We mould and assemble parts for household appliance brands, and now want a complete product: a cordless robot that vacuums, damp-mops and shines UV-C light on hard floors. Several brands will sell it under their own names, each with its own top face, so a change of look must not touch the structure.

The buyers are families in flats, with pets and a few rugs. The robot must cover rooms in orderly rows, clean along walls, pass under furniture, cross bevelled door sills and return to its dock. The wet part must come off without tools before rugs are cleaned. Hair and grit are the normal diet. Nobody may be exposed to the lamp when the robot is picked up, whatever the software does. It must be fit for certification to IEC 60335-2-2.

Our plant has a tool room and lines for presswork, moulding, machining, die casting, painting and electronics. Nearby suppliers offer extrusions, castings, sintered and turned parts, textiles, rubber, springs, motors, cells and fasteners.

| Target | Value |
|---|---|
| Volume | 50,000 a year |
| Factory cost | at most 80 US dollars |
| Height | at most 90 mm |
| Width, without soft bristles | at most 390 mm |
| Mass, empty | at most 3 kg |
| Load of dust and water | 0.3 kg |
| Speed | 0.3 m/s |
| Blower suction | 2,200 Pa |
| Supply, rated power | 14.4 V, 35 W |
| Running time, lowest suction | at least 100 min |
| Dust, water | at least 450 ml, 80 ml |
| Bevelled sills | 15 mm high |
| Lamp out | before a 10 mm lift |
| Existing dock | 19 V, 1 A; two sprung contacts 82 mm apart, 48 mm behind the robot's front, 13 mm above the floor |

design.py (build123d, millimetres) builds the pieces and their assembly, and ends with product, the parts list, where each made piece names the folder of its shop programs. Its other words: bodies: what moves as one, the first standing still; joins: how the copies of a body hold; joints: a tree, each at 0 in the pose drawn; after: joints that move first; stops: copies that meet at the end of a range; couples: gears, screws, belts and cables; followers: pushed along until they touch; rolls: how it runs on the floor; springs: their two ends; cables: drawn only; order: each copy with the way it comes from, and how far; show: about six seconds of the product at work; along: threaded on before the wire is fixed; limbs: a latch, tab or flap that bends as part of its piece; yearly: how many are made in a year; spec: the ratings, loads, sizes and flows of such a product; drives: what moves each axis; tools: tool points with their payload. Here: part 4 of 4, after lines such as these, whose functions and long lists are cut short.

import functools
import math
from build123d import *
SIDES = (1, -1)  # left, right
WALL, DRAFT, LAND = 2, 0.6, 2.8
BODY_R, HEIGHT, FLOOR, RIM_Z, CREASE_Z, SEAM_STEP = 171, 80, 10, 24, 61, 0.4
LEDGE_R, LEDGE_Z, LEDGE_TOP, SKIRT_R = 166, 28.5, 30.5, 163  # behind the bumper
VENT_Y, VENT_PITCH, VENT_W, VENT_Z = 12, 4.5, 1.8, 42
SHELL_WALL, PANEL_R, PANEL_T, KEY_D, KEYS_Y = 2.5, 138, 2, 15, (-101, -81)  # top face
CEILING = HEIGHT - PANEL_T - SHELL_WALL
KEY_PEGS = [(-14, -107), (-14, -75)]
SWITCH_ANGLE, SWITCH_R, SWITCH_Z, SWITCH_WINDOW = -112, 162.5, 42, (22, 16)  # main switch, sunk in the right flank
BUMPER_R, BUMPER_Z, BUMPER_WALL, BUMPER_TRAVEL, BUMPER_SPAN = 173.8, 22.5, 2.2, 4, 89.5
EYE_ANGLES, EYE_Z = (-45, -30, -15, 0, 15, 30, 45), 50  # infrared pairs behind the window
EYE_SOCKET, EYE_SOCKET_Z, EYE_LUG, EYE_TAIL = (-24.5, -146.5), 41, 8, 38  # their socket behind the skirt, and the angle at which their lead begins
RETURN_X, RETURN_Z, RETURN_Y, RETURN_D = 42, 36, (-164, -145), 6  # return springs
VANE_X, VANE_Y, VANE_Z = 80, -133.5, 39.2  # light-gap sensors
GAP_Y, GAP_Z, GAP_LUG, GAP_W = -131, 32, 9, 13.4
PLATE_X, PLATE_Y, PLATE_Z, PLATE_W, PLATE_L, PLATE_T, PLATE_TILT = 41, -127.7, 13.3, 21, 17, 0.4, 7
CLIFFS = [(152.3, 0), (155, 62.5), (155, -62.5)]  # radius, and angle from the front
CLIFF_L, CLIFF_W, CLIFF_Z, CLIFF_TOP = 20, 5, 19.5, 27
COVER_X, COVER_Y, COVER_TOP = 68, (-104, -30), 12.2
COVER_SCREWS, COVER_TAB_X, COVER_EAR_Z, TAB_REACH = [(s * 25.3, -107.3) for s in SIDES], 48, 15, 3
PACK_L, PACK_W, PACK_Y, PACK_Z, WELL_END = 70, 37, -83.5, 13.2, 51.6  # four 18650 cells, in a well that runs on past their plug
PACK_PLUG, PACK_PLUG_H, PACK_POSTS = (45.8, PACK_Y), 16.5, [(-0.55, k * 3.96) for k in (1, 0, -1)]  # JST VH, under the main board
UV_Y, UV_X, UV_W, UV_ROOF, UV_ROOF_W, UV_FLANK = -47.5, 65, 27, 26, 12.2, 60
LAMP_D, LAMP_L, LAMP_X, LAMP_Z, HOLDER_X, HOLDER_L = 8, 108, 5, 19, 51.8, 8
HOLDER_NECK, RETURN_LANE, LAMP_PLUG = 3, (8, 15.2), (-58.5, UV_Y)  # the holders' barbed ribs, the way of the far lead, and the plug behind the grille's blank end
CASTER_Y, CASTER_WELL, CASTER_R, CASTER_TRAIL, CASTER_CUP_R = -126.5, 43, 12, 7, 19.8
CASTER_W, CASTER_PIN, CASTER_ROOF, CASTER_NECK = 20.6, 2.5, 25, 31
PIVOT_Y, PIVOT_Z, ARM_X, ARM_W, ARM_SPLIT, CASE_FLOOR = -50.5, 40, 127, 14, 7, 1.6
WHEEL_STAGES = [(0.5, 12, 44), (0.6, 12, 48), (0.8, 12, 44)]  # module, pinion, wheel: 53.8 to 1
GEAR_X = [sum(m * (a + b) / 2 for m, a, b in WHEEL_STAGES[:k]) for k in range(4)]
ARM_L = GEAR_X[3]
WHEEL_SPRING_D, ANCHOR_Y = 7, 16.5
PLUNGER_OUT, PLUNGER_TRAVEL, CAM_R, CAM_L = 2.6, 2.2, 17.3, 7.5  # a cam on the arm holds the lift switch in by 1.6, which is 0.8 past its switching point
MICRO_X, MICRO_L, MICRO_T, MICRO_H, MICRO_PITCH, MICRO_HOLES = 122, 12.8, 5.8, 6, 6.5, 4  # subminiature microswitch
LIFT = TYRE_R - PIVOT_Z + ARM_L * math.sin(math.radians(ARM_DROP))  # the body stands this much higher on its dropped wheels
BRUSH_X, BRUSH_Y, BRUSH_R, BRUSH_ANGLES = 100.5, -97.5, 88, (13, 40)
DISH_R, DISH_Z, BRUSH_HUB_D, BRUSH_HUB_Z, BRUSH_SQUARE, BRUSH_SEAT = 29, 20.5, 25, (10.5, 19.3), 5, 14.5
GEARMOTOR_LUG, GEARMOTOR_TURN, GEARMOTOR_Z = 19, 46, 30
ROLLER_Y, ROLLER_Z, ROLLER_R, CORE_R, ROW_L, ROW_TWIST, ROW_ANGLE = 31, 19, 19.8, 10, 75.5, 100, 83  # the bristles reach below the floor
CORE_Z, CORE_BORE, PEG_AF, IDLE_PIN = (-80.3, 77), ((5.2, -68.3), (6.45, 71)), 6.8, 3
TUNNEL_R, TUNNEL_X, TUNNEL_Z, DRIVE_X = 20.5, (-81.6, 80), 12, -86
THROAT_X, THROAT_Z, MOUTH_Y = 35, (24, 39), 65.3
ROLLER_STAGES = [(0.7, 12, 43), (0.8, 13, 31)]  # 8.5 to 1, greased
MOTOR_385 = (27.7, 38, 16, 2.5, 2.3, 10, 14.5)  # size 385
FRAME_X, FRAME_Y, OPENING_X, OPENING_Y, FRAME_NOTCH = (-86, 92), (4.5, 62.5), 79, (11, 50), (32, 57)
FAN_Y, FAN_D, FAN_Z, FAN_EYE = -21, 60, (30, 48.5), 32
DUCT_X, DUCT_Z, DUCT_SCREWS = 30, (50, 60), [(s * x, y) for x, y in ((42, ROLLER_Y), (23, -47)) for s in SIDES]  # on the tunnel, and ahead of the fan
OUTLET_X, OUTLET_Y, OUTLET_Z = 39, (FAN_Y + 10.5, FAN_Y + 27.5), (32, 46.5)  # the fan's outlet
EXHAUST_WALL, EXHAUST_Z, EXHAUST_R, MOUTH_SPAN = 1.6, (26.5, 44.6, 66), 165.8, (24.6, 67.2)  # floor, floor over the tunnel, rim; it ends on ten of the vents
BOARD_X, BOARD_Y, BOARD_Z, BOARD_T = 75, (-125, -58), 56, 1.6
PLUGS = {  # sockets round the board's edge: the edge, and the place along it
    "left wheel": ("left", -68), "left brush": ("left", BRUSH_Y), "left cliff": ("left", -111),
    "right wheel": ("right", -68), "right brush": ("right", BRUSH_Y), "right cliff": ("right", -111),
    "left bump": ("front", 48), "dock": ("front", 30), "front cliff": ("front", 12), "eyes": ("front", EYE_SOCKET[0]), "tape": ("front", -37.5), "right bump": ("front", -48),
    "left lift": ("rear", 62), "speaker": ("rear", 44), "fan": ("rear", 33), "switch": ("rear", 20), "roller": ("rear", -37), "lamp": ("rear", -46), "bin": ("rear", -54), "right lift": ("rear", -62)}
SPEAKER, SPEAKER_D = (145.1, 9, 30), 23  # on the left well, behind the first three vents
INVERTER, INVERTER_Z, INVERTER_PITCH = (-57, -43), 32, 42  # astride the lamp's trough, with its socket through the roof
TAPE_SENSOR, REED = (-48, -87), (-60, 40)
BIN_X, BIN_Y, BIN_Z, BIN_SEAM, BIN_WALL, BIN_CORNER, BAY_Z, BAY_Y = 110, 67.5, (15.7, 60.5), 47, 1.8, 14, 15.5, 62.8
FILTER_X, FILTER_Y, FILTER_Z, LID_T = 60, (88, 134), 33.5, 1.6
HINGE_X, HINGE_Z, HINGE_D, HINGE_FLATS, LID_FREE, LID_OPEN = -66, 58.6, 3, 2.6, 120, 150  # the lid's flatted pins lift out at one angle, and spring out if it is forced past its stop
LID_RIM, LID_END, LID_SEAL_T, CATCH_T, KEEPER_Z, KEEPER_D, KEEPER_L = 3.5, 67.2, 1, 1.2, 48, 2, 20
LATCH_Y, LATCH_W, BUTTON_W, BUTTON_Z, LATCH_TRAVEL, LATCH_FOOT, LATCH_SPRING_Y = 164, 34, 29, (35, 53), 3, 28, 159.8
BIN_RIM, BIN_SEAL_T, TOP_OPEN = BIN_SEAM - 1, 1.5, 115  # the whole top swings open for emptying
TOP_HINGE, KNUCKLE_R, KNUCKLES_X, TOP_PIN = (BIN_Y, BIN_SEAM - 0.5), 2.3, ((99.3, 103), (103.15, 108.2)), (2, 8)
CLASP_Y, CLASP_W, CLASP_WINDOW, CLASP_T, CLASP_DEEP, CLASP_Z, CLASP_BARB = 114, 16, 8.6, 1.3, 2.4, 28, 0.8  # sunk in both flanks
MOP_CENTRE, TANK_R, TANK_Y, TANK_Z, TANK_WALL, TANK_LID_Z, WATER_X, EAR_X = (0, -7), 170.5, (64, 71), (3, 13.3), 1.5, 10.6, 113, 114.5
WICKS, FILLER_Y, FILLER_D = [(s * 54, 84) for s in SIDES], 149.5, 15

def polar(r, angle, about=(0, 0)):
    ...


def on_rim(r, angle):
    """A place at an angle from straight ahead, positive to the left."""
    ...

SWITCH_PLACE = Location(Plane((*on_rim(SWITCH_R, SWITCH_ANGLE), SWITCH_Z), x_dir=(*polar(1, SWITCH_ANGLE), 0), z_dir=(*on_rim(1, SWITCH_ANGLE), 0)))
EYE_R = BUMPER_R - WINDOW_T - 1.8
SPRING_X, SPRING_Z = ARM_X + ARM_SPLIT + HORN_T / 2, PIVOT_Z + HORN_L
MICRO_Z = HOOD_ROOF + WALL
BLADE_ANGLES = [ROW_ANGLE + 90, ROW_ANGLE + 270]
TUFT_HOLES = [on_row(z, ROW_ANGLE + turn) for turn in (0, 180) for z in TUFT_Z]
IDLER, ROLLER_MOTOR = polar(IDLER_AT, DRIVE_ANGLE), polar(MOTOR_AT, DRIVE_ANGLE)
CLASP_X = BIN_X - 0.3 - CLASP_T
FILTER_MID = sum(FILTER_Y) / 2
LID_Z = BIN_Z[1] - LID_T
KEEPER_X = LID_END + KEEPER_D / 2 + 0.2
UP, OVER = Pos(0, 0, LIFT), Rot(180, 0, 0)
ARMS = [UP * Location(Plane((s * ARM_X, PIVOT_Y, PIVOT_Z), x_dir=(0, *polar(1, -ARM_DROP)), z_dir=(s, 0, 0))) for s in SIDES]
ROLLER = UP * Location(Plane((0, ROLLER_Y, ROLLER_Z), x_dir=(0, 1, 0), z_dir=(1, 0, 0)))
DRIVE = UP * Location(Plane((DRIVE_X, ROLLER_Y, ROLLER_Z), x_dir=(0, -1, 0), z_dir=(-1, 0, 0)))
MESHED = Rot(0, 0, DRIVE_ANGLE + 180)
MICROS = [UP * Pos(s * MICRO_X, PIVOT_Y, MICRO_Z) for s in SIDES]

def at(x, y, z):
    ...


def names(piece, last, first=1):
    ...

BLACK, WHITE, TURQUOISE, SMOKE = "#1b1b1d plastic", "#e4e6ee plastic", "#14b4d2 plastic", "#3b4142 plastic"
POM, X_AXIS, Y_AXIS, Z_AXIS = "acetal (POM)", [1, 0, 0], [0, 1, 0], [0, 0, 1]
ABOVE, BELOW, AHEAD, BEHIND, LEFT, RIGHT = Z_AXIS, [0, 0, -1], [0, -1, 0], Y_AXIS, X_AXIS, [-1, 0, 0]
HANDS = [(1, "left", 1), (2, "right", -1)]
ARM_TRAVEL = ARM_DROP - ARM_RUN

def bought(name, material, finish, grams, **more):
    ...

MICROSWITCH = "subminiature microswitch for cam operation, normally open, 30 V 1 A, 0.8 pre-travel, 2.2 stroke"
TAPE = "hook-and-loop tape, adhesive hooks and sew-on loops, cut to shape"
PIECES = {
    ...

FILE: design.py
    "Bin seal": bought("adhesive soft foam tape 1.8 x 1.5", "foam", "#2c2c2c plastic", 0.2),
    "Vent seal": bought("adhesive soft foam tape 3 x 3.5", "foam", "#2c2c2c plastic", 0.2),
    "Drive felt": bought("felt washer 5 x 7 x 1", "felt", "#bfbfbf plastic", 0.01),
    "Filter seal": bought("adhesive closed-cell foam tape 6 x 1.5", "foam", "#2c2c2c plastic", 0.3),
    "Battery": bought("lithium-ion battery pack 4S1P 14.4 V 2600 mAh with protection board (8 A) and 10k thermistor", "PVC", "#1f55c8 plastic", 195),
    "Lamp": bought("cold-cathode UV-C lamp 254 nm 2 W, quartz tube 8 x 108", "glass", "#e6e4ff plastic", 6),
    "Inverter": bought("lamp inverter module 14.4 V 2.5 W, with a two-way high-voltage socket", "FR4", "#1f7a3c plastic", 12),
    "Speaker": bought("speaker 23 mm 8 ohm 1 W", "steel", "blackened steel", 4),
    "Cliff sensor": bought("infrared reflective cliff sensor module 3.3 V", "PC", "#0c0c0c plastic", 2),
    "Bump sensor": bought("slotted photo-interrupter sensor 3.3 V", "PC", BLACK, 1),
    "Eye strip": bought("flexible infrared sensor strip 3.3 V, seven pairs with dock and remote receiver", "PET", "#8a5a1c plastic", 6),
    "Tape sensor": bought("Hall sensor module 3.3 V for boundary tape", "FR4", "#1f7a3c plastic", 1),
    "Bin sensor": bought("reed sensor module 30 V 0.5 A", "FR4", "#1f7a3c plastic", 1),
    "Lift switch": bought(MICROSWITCH, "PBT-GF30", BLACK, 0.6),
    "Lift plunger": bought(MICROSWITCH, POM, "red plastic", 0.05),
    "Axle bush": bought("sintered bronze bush 5 x 8 x 5", "sintered bronze", "bronze", 1),
    "Drive bush": bought("sintered bronze bush 5 x 8 x 5", "sintered bronze", "bronze", 1),
    "Tail bush": bought("sintered bronze bush 3 x 6 x 3", "sintered bronze", "bronze", 0.4),
    "Idler bush": bought("sintered bronze bush 3 x 5 x 10", "sintered bronze", "bronze", 0.8),
    "Cap bush": bought("sintered bronze bush 3 x 6 x 4", "sintered bronze", "bronze", 0.6),
    "Tuft": bought("bundle of nylon bristles 0.2 x 68", "PA6", "#181818 plastic", 0.5, flexible=True),
    "Roller tuft": bought("tuft of nylon bristles 0.15 x 25 with its wire staple", "PA6", "#141414 plastic", 0.04, flexible=True),
    "Pleats": bought("pleated HEPA 13 filter medium", "paper", "white paint", 5),
    "Scent tablet": bought("scent tablet 23 x 3", "felt", "white paint", 1),
    "Middle tape": bought(TAPE, "fabric", "#161616 paint", 0.7),
    "Side tape": bought(TAPE + ", short", "fabric", "#161616 paint", 0.4),
    "Rim tape": bought(TAPE + ", curved", "fabric", "#161616 paint", 1.2),
    "Pad hem": bought("polyester edge binding", "fabric", "#b4cde6 paint", 1),
    "Pad bead": bought("polyester keder piping 6 mm", "fabric", "#eeeeee paint", 4),
}
PIECES["Strip screw"]["finish"] = PIECES["Case screw"]["finish"] = PIECES["Lip screw"]["finish"] = PIECES["Shell screw"]["finish"] = "blackened steel"
PIECES["Charging plate"]["set"] = PIECES["Battery cover"]["set"] = PIECES["Inlet flap"]["flexible"] = True


def pair(piece, k, each=2):
    return names(piece, each * k, each * (k - 1) + 1)


def hinge(name, on, place, axis, **more):
    return {"name": name, "type": "hinge", "on": on, "moves": name, "at": place, "axis": axis, **more}


def slide(name, on, place, axis, travel, start=0, **more):
    return {"name": name, "type": "slide", "on": on, "moves": name, "at": place, "axis": axis, "range": [start, travel], **more}


def put(parts, way=None, travel=30, **more):
    return {"put": parts if isinstance(parts, list) else [parts], **({"from": way, "travel": travel} if way else {}), **more}


def group(name, *steps):
    return {"group": name, "steps": list(steps)}


def hand_bodies(k, hand):
    return {
        f"{hand} arm": [f"{hand.title()} gear case-1", f"{hand.title()} gear cover-1", f"Wheel motor-{k}", *pair("Case screw", k, 3), *pair("Wheel motor screw", k), *pair("Gear pin", k), *pair("Axle bush", k)],
        f"{hand} wheel": [f"Axle-{k}", f"Axle gear-{k}", f"Wheel hub-{k}", f"Tyre-{k}"],
        f"{hand} second gear": [f"Second gear-{k}"], f"{hand} first gear": [f"First gear-{k}"], f"{hand} rotor": [f"Wheel rotor-{k}", f"Wheel pinion-{k}"],
        f"{hand} plunger": [f"Lift plunger-{k}"],
        f"{hand} brush": [f"Brush shaft-{k}", f"Brush hub-{k}", f"Brush screw-{k}", *pair("Tuft", k, 3)]}


def hand_joints(k, hand, s):
    on_arm = lambda x, z: (ARMS[k - 1] * Pos(x, 0, z)).position
    return [
        hinge(f"{hand} arm", "chassis", on_arm(0, 0), X_AXIS, range=[0, ARM_TRAVEL]),
        hinge(f"{hand} wheel", f"{hand} arm", on_arm(ARM_L, 0), X_AXIS),
        *[hinge(f"{hand} {gear}", f"{hand} arm", on_arm(x, 5), X_AXIS) for gear, x in zip(("rotor", "first gear", "second gear"), GEAR_X)],
        slide(f"{hand} plunger", "chassis", MICROS[k - 1].position, Z_AXIS, PLUNGER_TRAVEL),
        hinge(f"{hand} brush", "chassis", at(s * BRUSH_X, BRUSH_Y, DISH_Z), [0, 0, -s])]


def geared(follows, drive, stage, between):
    return {"follows": follows, "drive": drive, "ratio": -stage[2] / stage[1], "between": between}


def hand_couples(k, hand):
    return [geared(f"{hand} second gear", f"{hand} wheel", WHEEL_STAGES[2], [f"Second gear-{k}", f"Axle gear-{k}"]),
            geared(f"{hand} first gear", f"{hand} second gear", WHEEL_STAGES[1], [f"First gear-{k}", f"Second gear-{k}"]),
            geared(f"{hand} rotor", f"{hand} first gear", WHEEL_STAGES[0], [f"Wheel pinion-{k}", f"First gear-{k}"])]


def hand_joins(k, hand):
    case, cover = f"{hand.title()} gear case-1", f"{hand.title()} gear cover-1"
    pressed = [(f"Wheel pinion-{k}", f"Wheel rotor-{k}"), (f"Axle gear-{k}", f"Axle-{k}"), (f"Wheel hub-{k}", f"Axle-{k}"),
               *zip(pair("Axle bush", k), (case, cover)), *[(pin, case) for pin in pair("Gear pin", k)], (f"Lamp holder-{k}", "Lamp-1"), (f"Wick-{k}", "Tank-1"), (f"Top pin-{k}", "Bin-1")]
    return [*[[a, b, "press"] for a, b in pressed], [f"Tyre-{k}", f"Wheel hub-{k}", "glue"], *[[f"Brush hub-{k}", tuft, "overmould"] for tuft in pair("Tuft", k, 3)],
            [f"Lamp holder-{k}", "Chassis-1", "snap"], [f"Guard wire-{k}", "Brush frame-1", "glue"], [f"Blade-{k}", "Roller core-1", "snap"],
            [f"Charging plate-{k}", "Chassis-1", "stake"],  # its tabs are folded over, not upset
            [f"Fan grommet-{k}", "Fan-1", "press"]]  # its groove is buttoned into the lug


def arm_steps(k, hand, s):
    out, inboard, (inner, outer) = [s, 0, 0], [-s, 0, 0], pair("Axle bush", k)
    return [
        group(f"{hand} axle", put(f"Axle-{k}"), put(f"Axle gear-{k}", out)),
        group(f"{hand} cover", put(f"{hand.title()} gear cover-1"), put(outer, inboard)),
        group(f"{hand} tyre", put(f"Wheel hub-{k}"), put(f"Tyre-{k}", out)),
        group(f"{hand} motor", put([f"Wheel motor-{k}", f"Wheel rotor-{k}"])),
        group(f"{hand} module", put(f"{hand.title()} gear case-1"), put([inner, *pair("Gear pin", k)], out), put(f"@{hand} motor", inboard, 40), put(pair("Wheel motor screw", k), out),
              put(f"Wheel pinion-{k}", out), put(f"@{hand} axle", out), put(f"First gear-{k}", out), put(f"Second gear-{k}", out), put(f"@{hand} cover", out),
              put(pair("Case screw", k, 3), out), put(f"@{hand} tyre", inboard)),
        put(f"@{hand} module", ABOVE, 100),
        group(f"{hand} hood", put(f"{hand.title()} hood-1"), put([f"Lift switch-{k}", f"Lift plunger-{k}"], path=[[s * (LAND + 0.4), 0, 0], [0, 0, 30]]), put(f"Switch screw-{k}", out)),
        put(f"@{hand} hood", ABOVE, 50), put(pair("Hood screw", k, 3), ABOVE, 50), put(f"Wheel spring-{k}", ABOVE),
        put([f"Brush gearmotor-{k}", f"Brush shaft-{k}"], ABOVE, 60), put(pair("Gearmotor screw", k), ABOVE, 50)]


def plug(name):
    """A socket's place on the board's edge, and the way out of it."""
    edge, along = PLUGS[name]
    (x, y), (u, v) = {"left": ((BOARD_X, along), (1, 0)), "right": ((-BOARD_X, along), (-1, 0)), "front": ((along, BOARD_Y[0]), (0, -1)), "rear": ((along, BOARD_Y[1]), (0, 1))}[edge]
    return x, y, u, v


def lead(d, cores, start, *points, end=None, body="chassis", fork=None, across=X_AXIS):
    """Cores that lie side by side, from a socket on the board or from a point, through points; the last point is on body. With fork, two cores part to their terminals."""
    ways, across = {len(points): end}, Vector(across)
    if isinstance(start, str):
        (x, y, u, v), deep = plug(start), 3 if d < 1.5 else 8
        start, ways[0], across = (x - deep * u, y - deep * v, BOARD_Z + BOARD_T + 2.5), (u, v, 0), Vector(-v, u)
    path, stations = [Vector(p) for p in (start, *points)], []
    chord = lambda k: (path[k + 1] - path[k]).normalized() if 0 <= k < len(points) else Vector()
    for k, point in enumerate(path):
        way = (Vector(ways[k]) if ways.get(k) else chord(k) + chord(k - 1)).normalized()
        across = (across - way * across.dot(way)).normalized()
        stations.append([body if k == len(points) else "chassis", point, way, across * d])
    if fork:
        stations[-1][3] = Vector(fork) * math.copysign(2, across.dot(Vector(fork)))
    colours = [cores] if isinstance(cores, str) else CORES[:cores]
    return [{"d": d, "finish": f"{colour} rubber", "through": [[on, at(*(point + step * (k - (len(colours) - 1) / 2))), list(way)] for on, point, way, step in stations]} for k, colour in enumerate(colours)]


def terminals(place, spacing, depth):
    """The middle between a part's two terminals, and the step from there to one of them."""
    middle, one = ((place * Pos(x, 0, depth)).position for x in (0, spacing / 2))
    return tuple(middle), tuple(one - middle)


def hand_leads(hand, s):
    flip = lambda *points: [(s * x, y, z) for x, y, z in points]
    top, fork = terminals(Pos(s * BRUSH_X, BRUSH_Y) * Rot(0, 0, s * GEARMOTOR_TURN), 18, 57)
    return [
        *lead(1, 6, f"{hand} wheel", *flip((82, -67, 61), (90, -56, 67), (91, -42, 62), (91, -44.7, 49.2)), end=(0, -0.53, -0.85), body=f"{hand} arm"),
        *lead(1.2, 2, f"{hand} brush", *flip((80, BRUSH_Y, 62), (92, BRUSH_Y, 69)), top, end=BELOW, fork=fork),
        *lead(0.9, 4, f"{hand} cliff", *flip((86, -114, 60), (108, -110, 62), (126, -90, 52), (136, -74, 38), (137.5, -71.6, 28)), end=BELOW),
        *lead(0.9, 3, f"{hand} bump", *flip((50, -131, 59), (59, -140.5, 50), (67, -136, 41), (VANE_X - GAP_W / 2, GAP_Y, 36)), end=(s, 0, 0)),
        *lead(1.2, 2, f"{hand} lift", *flip((62, -52, 61), (67, -40, 66), (88, -34, 69), (106, -40, 70), (118, -46, 71), (MICRO_X, PIVOT_Y, MICRO_Z + MICRO_H + LAND)), end=BELOW, fork=(0, 5, 0)),
        *lead(1.4, "red" if s > 0 else "black", "dock", (30 + s, -132, 57), *([] if s > 0 else [(20, -137, 48), (-18, -136, 46)]), (s * 31, -135, 36), (s * 32, -130, 24), (s * (PLATE_X - PLATE_W / 2 + 1), PLATE_Y + 0.3, PLATE_Z + 2.4), end=BELOW)]


CORES = ["red", "black", "yellow", "white", "blue", "green"]
SWITCH_TAGS, ROLLER_TAGS = terminals(SWITCH_PLACE, 7, -17.1), terminals(UP.inverse() * DRIVE * Pos(*ROLLER_MOTOR) * MESHED, MOTOR_385[0] - 6, -MOTOR_385[1] - 3.5)
BUMPER = ["Bumper-1", "Window-1", "Rubbing strip-1", "Lower strip-1", "Eye strip-1", *names("Strip screw", 10)]
TAPES = ["Middle tape-1", *names("Side tape", 2), *names("Rim tape", 2)]
TURNS = 360 * 2
CATCH_SWING, CLASP_SWING, ROLLER_TILT = 6, 3.5, 7
BIN_OUT = {"bin latch": LATCH_TRAVEL, "bin": BODY_R - BIN_Y + 70}  # right out, with room to open it
ROLLER_TUFTS = names("Roller tuft", len(TUFT_HOLES))
LANE_Y, LANE_Z, LAMP_ENDS, PLUG_FOOT = UV_Y - RETURN_LANE[0], RETURN_LANE[1], [LAMP_X + s * LAMP_L / 2 for s in SIDES], UV_ROOF - 8

product = {
    "name": "Robot vacuum and mop with UV-C lamp",
    "yearly": 50000,
    "pieces": PIECES,
    "bodies": {
        "chassis": ["Chassis-1"],
        **hand_bodies(1, "left"), **hand_bodies(2, "right"),
        "caster": ["Caster cup-1", "Caster stem-1", "Stem clip-1", "Caster pin-1"], "caster roller": ["Caster roller-1"],
        "roller": ["Roller core-1", "Roller plug-1", "Roller pin-1", "Drive gear-1", "Drive shaft-1", *names("Blade", 2), *ROLLER_TUFTS],
        "idler": ["Idler-1", "Idler bush-1"], "roller rotor": ["Roller rotor-1", "Roller pinion-1"], "fan": ["Impeller-1"], "bumper": BUMPER,
        "bin": ["Bin-1", "Bin magnet-1", "Inlet seal-1", "Inlet flap-1", "Latch spring-1", *names("Latch screw", 2), *names("Top pin", 2)],
        "bin top": ["Bin top-1", "Bin seal-1", "Outlet seal-1", "Mesh filter-1", "Foam filter-1", "Filter frame-1", "Pleats-1", "Filter seal-1", "Lid keeper-1"],
        "bin latch": ["Bin latch-1"], "filter lid": ["Filter lid-1", "Lid seal-1", "Scent cap-1", "Scent tablet-1"]},
    "joins": [
        *hand_joins(1, "left"), *hand_joins(2, "right"),
        *[[a, b, "press"] for a, b in [("Caster stem-1", "Caster cup-1"), ("Roller pinion-1", "Roller rotor-1"), ("Idler pin-1", "Drive plate-1"), ("Drive bush-1", "Drive plate-1"),
                                       ("Tail bush-1", "Drive cover-1"), ("Idler bush-1", "Idler-1"), ("Drive gear-1", "Drive shaft-1"), ("Eye plug-1", "Eye socket-1"), ("Lamp plug-1", "Inverter-1"),
                                       ("Filter seal-1", "Bin top-1"), ("Roller pin-1", "Roller plug-1"), ("Cap bush-1", "Roller cap-1"), ("Scent cap-1", "Filter lid-1"), ("Fill plug-1", "Tank lid-1")]],
        *[[tuft, "Roller core-1", "press"] for tuft in ROLLER_TUFTS],  # each staple cuts into the wall of its hole
        *[[part, "Chassis-1", "glue"] for part in names("Cliff sensor", 3)],
        *[[a, b, "glue"] for a, b in [("Top panel-1", "Top shell-1"), ("Key pad-1", "Top shell-1"), ("Speaker-1", "Chassis-1"), ("Window-1", "Bumper-1"), ("Rubbing strip-1", "Bumper-1"), ("Eye strip-1", "Bumper-1"), ("Reflector-1", "Chassis-1"), ("Pack cushion-1", "Chassis-1"), ("Tape sensor-1", "Chassis-1"), ("Bin sensor-1", "Chassis-1"),
                                      ("Fan seal-1", "Duct-1"), ("Bin magnet-1", "Bin-1"), ("Inlet seal-1", "Bin-1"), ("Outlet seal-1", "Bin top-1"), ("Inlet flap-1", "Bin-1"), ("Pleats-1", "Filter frame-1"),
                                      ("Filter seal-1", "Filter frame-1"), ("Lid seal-1", "Filter lid-1"), ("Lid keeper-1", "Bin top-1"), ("Roller plug-1", "Roller core-1"),
                                      ("Bin seal-1", "Bin top-1"), ("Mesh filter-1", "Bin top-1"), ("Exhaust seal-1", "Exhaust-1"), ("Vent seal-1", "Exhaust-1")]],
        *[[a, b, "snap"] for a, b in [("Main switch-1", "Chassis-1"), ("Caster pin-1", "Caster cup-1"), ("Brush frame-1", "Chassis-1"), ("Tank-1", "Chassis-1"), ("Pack plug-1", "Pack socket-1")]],
        ["Battery cover-1", "Grille-1", "stake"], ["Pack socket-1", "Main board-1", "solder"],
        ["Tank lid-1", "Tank-1", "weld"],  # by ultrasound
        *[[tape, "Tank-1", "glue"] for tape in TAPES], *[[part, "Pad-1", "sew"] for part in (*TAPES, "Pad bead-1", "Pad hem-1")]],
    "joints": [
        *hand_joints(*HANDS[0]), *hand_joints(*HANDS[1]),
        hinge("caster", "chassis", at(0, CASTER_Y, CASTER_NECK), Z_AXIS),
        hinge("caster roller", "caster", at(0, CASTER_Y - CASTER_TRAIL, CASTER_R), X_AXIS),
        hinge("roller", "chassis", at(0, ROLLER_Y, ROLLER_Z), X_AXIS),
        hinge("idler", "chassis", (DRIVE * Pos(*IDLER, 8)).position, X_AXIS),
        hinge("roller rotor", "chassis", (DRIVE * Pos(*ROLLER_MOTOR)).position, X_AXIS),
        hinge("fan", "chassis", at(0, FAN_Y, FAN_Z[0]), Z_AXIS),
        slide("bumper", "chassis", at(0, -BUMPER_R, RETURN_Z), Y_AXIS, BUMPER_TRAVEL),  # a knock to one side also swings it about the far peg
        slide("bin", "chassis", at(0, FILTER_MID, BAY_Z), Y_AXIS, BIN_OUT["bin"], comes_out=True, after={"bin latch": LATCH_TRAVEL}),
        slide("bin latch", "bin", at(0, LATCH_Y, BIN_SEAM), BELOW, LATCH_TRAVEL),
        hinge("bin top", "bin", at(0, *TOP_HINGE), X_AXIS, range=[0, TOP_OPEN], after={**BIN_OUT, "left clasp": CLASP_SWING, "right clasp": CLASP_SWING}, holds_by=["left clasp", "Bin-1"]),
        hinge("filter lid", "bin top", at(HINGE_X, FILTER_MID, HINGE_Z), AHEAD, range=[0, LID_OPEN], after={**BIN_OUT, "lid catch": CATCH_SWING}, holds_by=["Filter lid-1", "Lid keeper-1"])],
    "stops": [
        *[{"joint": f"{hand} arm", "at": end, "between": [f"{hand.title()} gear cover-1", f"{hand.title()} hood-1"]} for _, hand, _ in HANDS for end in (0, ARM_TRAVEL)],
        {"joint": "bumper", "at": 0, "between": ["Lower strip-1", "Chassis-1"]}, {"joint": "bumper", "at": BUMPER_TRAVEL, "between": ["Bumper-1", "Chassis-1"]},
        {"joint": "bin latch", "at": 0, "between": ["Bin latch-1", "Latch screw-1"]}, {"joint": "bin latch", "at": LATCH_TRAVEL, "between": ["Bin latch-1", "Bin-1"]}],
    "couples": [
        *hand_couples(1, "left"), *hand_couples(2, "right"),
        geared("idler", "roller", ROLLER_STAGES[1], ["Idler-1", "Drive gear-1"]), geared("roller rotor", "idler", ROLLER_STAGES[0], ["Roller pinion-1", "Idler-1"])],
    "limbs": [{"name": f"{key} key", "of": "Key pad-1", "box": [[KEY_PEGS[0][0] + 3.2, y - 9, BOARD_Z], [9, y + 9, HEIGHT + 1]], "at": at(KEY_PEGS[0][0] + 3.2, y, CEILING - 1.5), "axis": Y_AXIS, "range": [0, 2.5]}
              for key, y in zip(("start", "dock"), KEYS_Y)] + [
        {"name": "lid catch", "of": "Filter lid-1", "box": [[LID_END - 2, FILTER_MID - 6, KEEPER_Z - 5], [KEEPER_X, FILTER_MID + 6, LID_Z - 0.1]], "at": at(LID_END - CATCH_T / 2, FILTER_MID, LID_Z), "axis": Y_AXIS, "range": [0, CATCH_SWING]}] + [
        {"name": f"{hand} clasp", "of": "Bin top-1", "box": [[x0, CLASP_Y - CLASP_W, CLASP_Z - 6], [x1, CLASP_Y + CLASP_W, BIN_SEAM - 0.1]], "at": at(s * (CLASP_X + CLASP_T / 2), CLASP_Y, BIN_SEAM), "axis": [0, -s, 0], "range": [0, CLASP_SWING], "after": BIN_OUT}
        for _, hand, s in HANDS for x0, x1 in [sorted((s * (CLASP_X - 0.3), s * (BIN_X + 1)))]],
    "followers": [{"joint": f"{hand} plunger", "between": [f"Lift plunger-{k}", f"{hand.title()} gear case-1"], "toward": -1} for k, hand, _ in HANDS],
    "springs": [
        *[{"copy": f"Wheel spring-{k}", "from": [f"{hand} arm", at(s * SPRING_X, PIVOT_Y, SPRING_Z)], "to": ["chassis", at(s * SPRING_X, ANCHOR_Y, SPRING_Z)]} for k, hand, s in HANDS],
        *[{"copy": f"Bumper spring-{k}", "from": ["bumper", at(s * RETURN_X, RETURN_Y[0], RETURN_Z)], "to": ["chassis", at(s * RETURN_X, RETURN_Y[1], RETURN_Z)]} for k, _, s in HANDS],
        {"copy": "Latch spring-1", "from": ["bin", at(0, LATCH_SPRING_Y, BIN_Z[0] + BIN_WALL)], "to": ["bin latch", at(0, LATCH_SPRING_Y, LATCH_FOOT)]}],
    "drives": [
        *[{"joint": f"{hand} wheel", "by": [f"Wheel motor-{k}", f"Wheel rotor-{k}"], "rated": 0.1, "peak": 0.55, "speed": 530} for k, hand, _ in HANDS],
        *[{"joint": f"{hand} brush", "by": [f"Brush gearmotor-{k}", f"Brush shaft-{k}"], "rated": 0.03, "peak": 0.12, "speed": 900} for k, hand, _ in HANDS],
        {"joint": "roller", "by": ["Roller motor-1", "Roller rotor-1"], "rated": 0.05, "peak": 0.28, "speed": 7200},
        {"joint": "fan", "by": ["Fan-1", "Impeller-1"], "rated": 0.01, "peak": 0.02, "speed": 90000}],
    "tools": [{"on": "Bin-1", "at": at(0, FILTER_MID, FILTER_Z), "payload_kg": 0.3}],  # a full bin and the water in the tank under it, at one point
    "rolls": {"along": AHEAD, "wheels": [[f"{hand} wheel", f"Tyre-{k}"] for k, hand, _ in HANDS]},
    # Rails, all from the 14.4 V pack, which plugs into the board's underside, through the 7 A slow fuse and the main switch, which stops every drive:
    #   14.4 V, 3.2 A with everything at its rating (a shunt reads the total, and the controller slows the blower to keep it to 2.4 A), 5 A at most for longer than 3 s, and 1.3 A at the lowest suction, which gives two hours:
    #     wheel motors (two DRV8871 bridges, 0.2 A each, 0.9 A at stall; six-core leads with the encoders),
    #     roller motor (MOSFET with shunt, 3 A socket, 0.8 A; switched off after 3 s above 1 A and at once above 2 A; a 1.1 A resettable fuse behind that),
    #     side gearmotors (each a MOSFET with shunt, pulsed to 12 V, 0.1 A; switched off after 1 s above 0.2 A; a 0.14 A resettable fuse behind that), blower (its own driver, 1.4 A; PWM and speed lines),
    #     lamp inverter (MOSFET, 0.2 A, in series with both lift switches and the bin's reed; all three are open unless held shut, so the lamp goes out when either wheel has dropped 3.5 mm).
    #     The controller reads the lift switches too, and stops the drives if they stay open.
    #   5 V, 0.6 A, from a step-down converter, which the start key or the dock wakes and the controller holds on or lets go: the 3.3 V regulator, and the speaker, switched by a MOSFET.
    #   3.3 V, 0.4 A, from a regulator: controller, gyroscope, Wi-Fi, encoders, cliff, bump, eye and tape sensors, each by its own lead to a controller input.
    #   19 V, 1 A, from the dock's plates: a CN3704 charges the pack at 0.8 A to 16.8 V, watches its thermistor and revives a flat one, all without the controller.
    # There are no brakes; the bridges short the wheel motors.
    # Two-core leads are keyed by pitch: 2.5 for the roller and the side brushes, 2 for the interlock's switches and the dock, 1.25 for the lamp inverter and the speaker.
    "cables": [
        *hand_leads("left", 1), *hand_leads("right", -1),
        # The pack's lead is long enough to plug in while the pack is still outside its well
        *lead(1.6, 3, (*PACK_PLUG, BOARD_Z - PACK_PLUG_H), (PACK_PLUG[0] + 2, PACK_Y, 30), (PACK_PLUG[0] + 2.5, PACK_Y, 21), (43, PACK_Y, 15.5), (37.8, PACK_Y, 21), (38.2, PACK_Y, 32), (38.4, PACK_Y, 42), (PACK_L / 2, PACK_Y, 47), end=RIGHT, across=Y_AXIS),
        *lead(1, "white", (LAMP_ENDS[1], UV_Y, LAMP_Z), (LAMP_ENDS[1] - 2.4, UV_Y, LAMP_Z - 0.2), (LAMP_PLUG[0] + 3.4, UV_Y + 1, 15.2), (LAMP_PLUG[0], UV_Y + 2, PLUG_FOOT), end=ABOVE, across=Y_AXIS),
        *lead(1, "white", (LAMP_ENDS[0], UV_Y, LAMP_Z), (LAMP_ENDS[0] + 2, UV_Y, LAMP_Z), (64.2, UV_Y - 4, 17.2), *[(x, LANE_Y, LANE_Z) for x in (62.2, 60.5, 50, -40, -50.5, -52.5)],
              (LAMP_PLUG[0] + 1.5, UV_Y - 4.5, 14.8), (LAMP_PLUG[0], UV_Y - 2, PLUG_FOOT), end=ABOVE, across=Z_AXIS),
        *lead(1.8, 2, "switch", (19, -52, 61), (10, -40, 65), (-40, -8, 68), (-80, 32, 68), (-112, 50, 67), (-130, 54, 60), (*SWITCH_TAGS[0][:2], SWITCH_Z + 2.4), end=BELOW, fork=SWITCH_TAGS[1]),
        *lead(0.9, 4, "front cliff", (11, -133, 59), (6, -146, 48), (0, -CLIFFS[0][0], CLIFF_TOP + 1), end=BELOW),
        *lead(0.9, 6, "eyes", (EYE_SOCKET[0], -132, 61), (EYE_SOCKET[0], -141, 64), (*EYE_SOCKET, 2 * EYE_Z - EYE_SOCKET_Z - 1), end=BELOW),
        # The bumper's lead lies upright along the skirt: 140 mm, so that it is plugged in while the bumper is still held off
        *lead(0.9, 6, (EYE_SOCKET[0], EYE_SOCKET[1] - 9, EYE_Z), (EYE_SOCKET[0] + 1, -159.5, EYE_Z), *[(*on_rim(SKIRT_R + 1.4, a), EYE_Z) for a in range(-6, EYE_TAIL, 8)], (*on_rim(EYE_R - 0.8, EYE_TAIL + 2), EYE_Z), body="bumper", across=Z_AXIS),
        *lead(0.9, 3, "tape", (-37.5, -131, 57), (-39, -128, 46), (-46, -108, 34), (TAPE_SENSOR[0], TAPE_SENSOR[1] + 5, 18.3), end=BELOW),
        *lead(1, 2, "lamp", (-46, -50, 58), (-48, -36, 50), (-52, -26, 42), (INVERTER[0] + 5, INVERTER[1] + 18, INVERTER_Z + 1.6), end=BELOW),
        *lead(1, 2, "bin", (-54, -48, 61), (-56, -12, 64), (-58, 24, 63), (-56, 46, 53), (REED[0] + 5, 55, 49), (REED[0] + 5, 60.4, REED[1] + 3.5)),
        *lead(1.1, 4, "fan", (33, -53, 57), (33, -47, 42), (30, -37, 29), (21, -31, 25.5), (11.5, -29, 27.5)),
        *lead(1.4, 2, "roller", (-37, -44, 60), (-36, -26, 57), (-35, -10, 53), ROLLER_TAGS[0], end=(-1, 0.6, 0), fork=ROLLER_TAGS[1]),
        *lead(1, 2, "speaker", (44, -52, 61), (54, -34, 60), (84, -27, 58), (104, -30, 63.5), (128, -26, 62), (144, -4, 61), (149, 6, 52), (SPEAKER[0] + 3, SPEAKER[1], SPEAKER[2] + SPEAKER_D / 2), end=BELOW)],
    "order": [
        put("Chassis-1"), put(names("Charging plate", 2), BELOW), put([*names("Cliff sensor", 3), "Speaker-1", "Tape sensor-1", "Inverter-1", "Eye socket-1", *names("Bump sensor", 2)], ABOVE, 60), put("Bin sensor-1", AHEAD, 10),
        put("Main switch-1", [*on_rim(1, SWITCH_ANGLE), 0]),
        put([*names("Inverter screw", 2), *names("Sensor screw", 2), *names("Socket screw", 2)], ABOVE, 60),
        group("caster", put("Caster cup-1"), put("Caster stem-1", BELOW, 45), group("caster wheel", put("Caster roller-1"), put("Caster pin-1", LEFT)), put("@caster wheel", BELOW)),
        put("@caster", BELOW, 45), put("Stem clip-1", RIGHT, 10),
        group("roller", put("Roller core-1"), *[put(tuft, list((ROLLER * hole).z_axis.direction), 5) for tuft, hole in zip(ROLLER_TUFTS, TUFT_HOLES)],
              *[put(blade, [0, *polar(1, turn)]) for blade, turn in zip(names("Blade", 2), BLADE_ANGLES)], put("Roller plug-1", LEFT), put("Roller pin-1", LEFT),
              group("roller cap", put("Roller cap-1"), put("Cap bush-1", RIGHT)), put("@roller cap", LEFT)),
        group("idler", put("Idler-1"), put("Idler bush-1", RIGHT)), group("drive cover", put("Drive cover-1"), put("Tail bush-1", LEFT)),
        group("roller drive", put("Drive plate-1"), put("Drive felt-1", RIGHT), put(["Drive bush-1", "Idler pin-1"], RIGHT), put(["Roller motor-1", "Roller rotor-1"], LEFT), put(names("Roller motor screw", 2), RIGHT),
              put("Roller pinion-1", RIGHT), put("Drive shaft-1", LEFT), put("Drive gear-1", RIGHT), put("@idler", RIGHT), put("@drive cover", RIGHT), put("Drive screw-3", RIGHT)),
        group("brush unit", put("Tunnel-1"), put("@roller drive", RIGHT, 60), put(names("Drive screw", 2), RIGHT)),
        put("@brush unit", ABOVE, 70), put(names("Tunnel screw", 4), ABOVE, 60),
        *arm_steps(*HANDS[0]), *arm_steps(*HANDS[1]),
        group("blower", put(["Fan-1", "Impeller-1"]), put(names("Fan grommet", 2), ABOVE)),
        put("@blower", ABOVE, 50), put(names("Fan screw", 2), ABOVE, 50),
        group("duct", put("Duct-1"), put("Fan seal-1", BELOW)), put("@duct", ABOVE), put(names("Duct screw", 4), ABOVE),
        group("exhaust", put("Exhaust-1"), put("Exhaust seal-1", RIGHT), put("Vent seal-1", LEFT)),
        put("@exhaust", ABOVE, 50), put(names("Exhaust screw", 2), ABOVE, 50), put("Exhaust lid-1", ABOVE), put(names("Exhaust lid screw", 3), ABOVE),
        group("board", put("Main board-1"), put("Pack socket-1", BELOW)), put("@board", ABOVE), put("Shield-1", ABOVE), put(names("Board screw", 4), ABOVE),
        group("filter", put("Filter frame-1"), put("Pleats-1", BELOW), put("Filter seal-1", in_place="wound")),
        group("lid", put("Filter lid-1"), put("Lid seal-1", BELOW), put("Scent tablet-1", BELOW), put("Scent cap-1", BELOW)),
        group("bin top", put("Bin top-1"), put("Bin seal-1", BELOW), put("Outlet seal-1", AHEAD),
              put("Mesh filter-1", ABOVE, 40), put("Foam filter-1", ABOVE, 40), put("@filter", ABOVE), put("@lid", turn={"at": at(HINGE_X, FILTER_MID, HINGE_Z), "axis": AHEAD, "angle": LID_FREE}, path=[[0, 0, 30]]), put("Lid keeper-1", ABOVE)),
        group("bin", put("Bin-1"), put(["Bin magnet-1", "Inlet flap-1"], BEHIND, 10), put("Inlet seal-1", AHEAD), put("Latch spring-1", ABOVE, 40), put("Bin latch-1", ABOVE, 40), put(names("Latch screw", 2), ABOVE, 40),
              put("@bin top", ABOVE, 40), put("Top pin-1", LEFT), put("Top pin-2", RIGHT)),
        put("@bin", BEHIND, 120),
        group("top", put("Top shell-1"), put("Top panel-1", ABOVE), put("Key pad-1", BELOW, 60)),
        put("@top", ABOVE, 70), put(names("Shell screw", 8), BELOW, 60), put(names("Bumper spring", 2), AHEAD), put("Eye plug-1", AHEAD),
        group("bumper", put("Bumper-1"), put("Eye strip-1", BEHIND, 120), put("Window-1", AHEAD, 80), put("Rubbing strip-1", AHEAD, 180)),
        put("@bumper", AHEAD, 180), put("Lower strip-1", BELOW, 50), put(names("Strip screw", 10), BELOW, 50),
        put(["Reflector-1", "Pack cushion-1"], BELOW, 50), group("lamp", put("Lamp-1"), put("Lamp holder-1", LEFT), put("Lamp holder-2", RIGHT)), put("Lamp plug-1", BELOW), put("@lamp", BELOW),
        put("Pack plug-1", BELOW, 50), put("Battery-1", BELOW, 50),
        group("cover", put("Battery cover-1"), put("Grille-1", ABOVE)),
        put("@cover", turn={"at": at(0, COVER_Y[1], COVER_TOP), "axis": X_AXIS, "angle": 7}, path=[[0, -TAB_REACH - 0.1, -0.3], [0, 0, -40]]), put(names("Cover screw", 2), BELOW),
        put("@roller", turn={"at": at(CORE_Z[0] + 1.2, ROLLER_Y, ROLLER_Z - PEG_AF / 2), "axis": Y_AXIS, "angle": ROLLER_TILT}, path=[[3.5, 0, -0.45], [3.5, 0, -1], [0, 0, -50]]),
        group("frame", put("Brush frame-1"), put(names("Guard wire", 2), BELOW), put("Rear lip-1", ABOVE), put("Lip clamp-1", ABOVE), put(names("Lip screw", 4), BELOW)), put("@frame", BELOW),
        # Each hub is moulded over its tufts, not pushed on
        *[step for k, hand, _ in HANDS for step in (group(f"{hand} brush", put(pair("Tuft", k, 3)), put(f"Brush hub-{k}", ABOVE)), put(f"@{hand} brush", BELOW), put(f"Brush screw-{k}", BELOW))],
        group("mop", put("Tank-1"), put(names("Wick", 2), ABOVE), put("Tank lid-1", ABOVE), put("Fill plug-1", ABOVE), put(TAPES, BELOW), put("Pad-1", BELOW), put("Pad hem-1", BELOW), put("Pad bead-1", AHEAD)), put("@mop", BELOW, 40)],

    "show": [
        {"move": {"left arm": ARM_TRAVEL, "right arm": ARM_TRAVEL}, "seconds": 0.8},
        {"light": True, "seconds": 0.2},
        {"move": {"roll": 300, "left brush": TURNS, "right brush": TURNS, "roller": 2 * TURNS, "fan": 5 * TURNS, "caster": 180, "caster roller": -1400}, "seconds": 2.8, "steady": True},
        {"move": {"bumper": BUMPER_TRAVEL}, "seconds": 0.3},
        {"move": {"bumper": 0, "roll": 200, "left brush": 1.5 * TURNS, "right brush": 1.5 * TURNS, "roller": 3 * TURNS, "fan": 7 * TURNS, "caster": 0, "caster roller": -1880}, "seconds": 1.2},
        {"move": {"left arm": 0, "right arm": 0}, "seconds": 0.7}],
    "spec": {"grams": 2600, "size": [None, None, HEIGHT + LIFT], "volts": 14.4, "watts": 35,
             # The open stretches only: between them the air lifts the flap and passes the filters, and after them the water seeps through the wicks
             "flows": [{"of": "air", "in": at(0, OPENING_Y[1] - 2, TUNNEL_Z), "out": at(0, MOUTH_Y, sum(THROAT_Z) / 2), "bore": 8},
                       {"of": "air", "in": at(DUCT_X / 2, FILTER_Y[0] + 5, sum(DUCT_Z) / 2), "out": at(0, FAN_Y, DUCT_Z[0] + 2), "bore": 5},
                       {"of": "air", "in": at(OUTLET_X - 2, sum(OUTLET_Y) / 2, sum(OUTLET_Z) / 2), "out": at(*on_rim(EXHAUST_R - 1, 106), VENT_Z), "bore": 12},
                       {"of": "water", "in": at(0, FILLER_Y - FILLER_D, TANK_LID_Z - 3), "out": at(*WICKS[0], TANK_LID_Z - 3), "bore": 3}]},
}
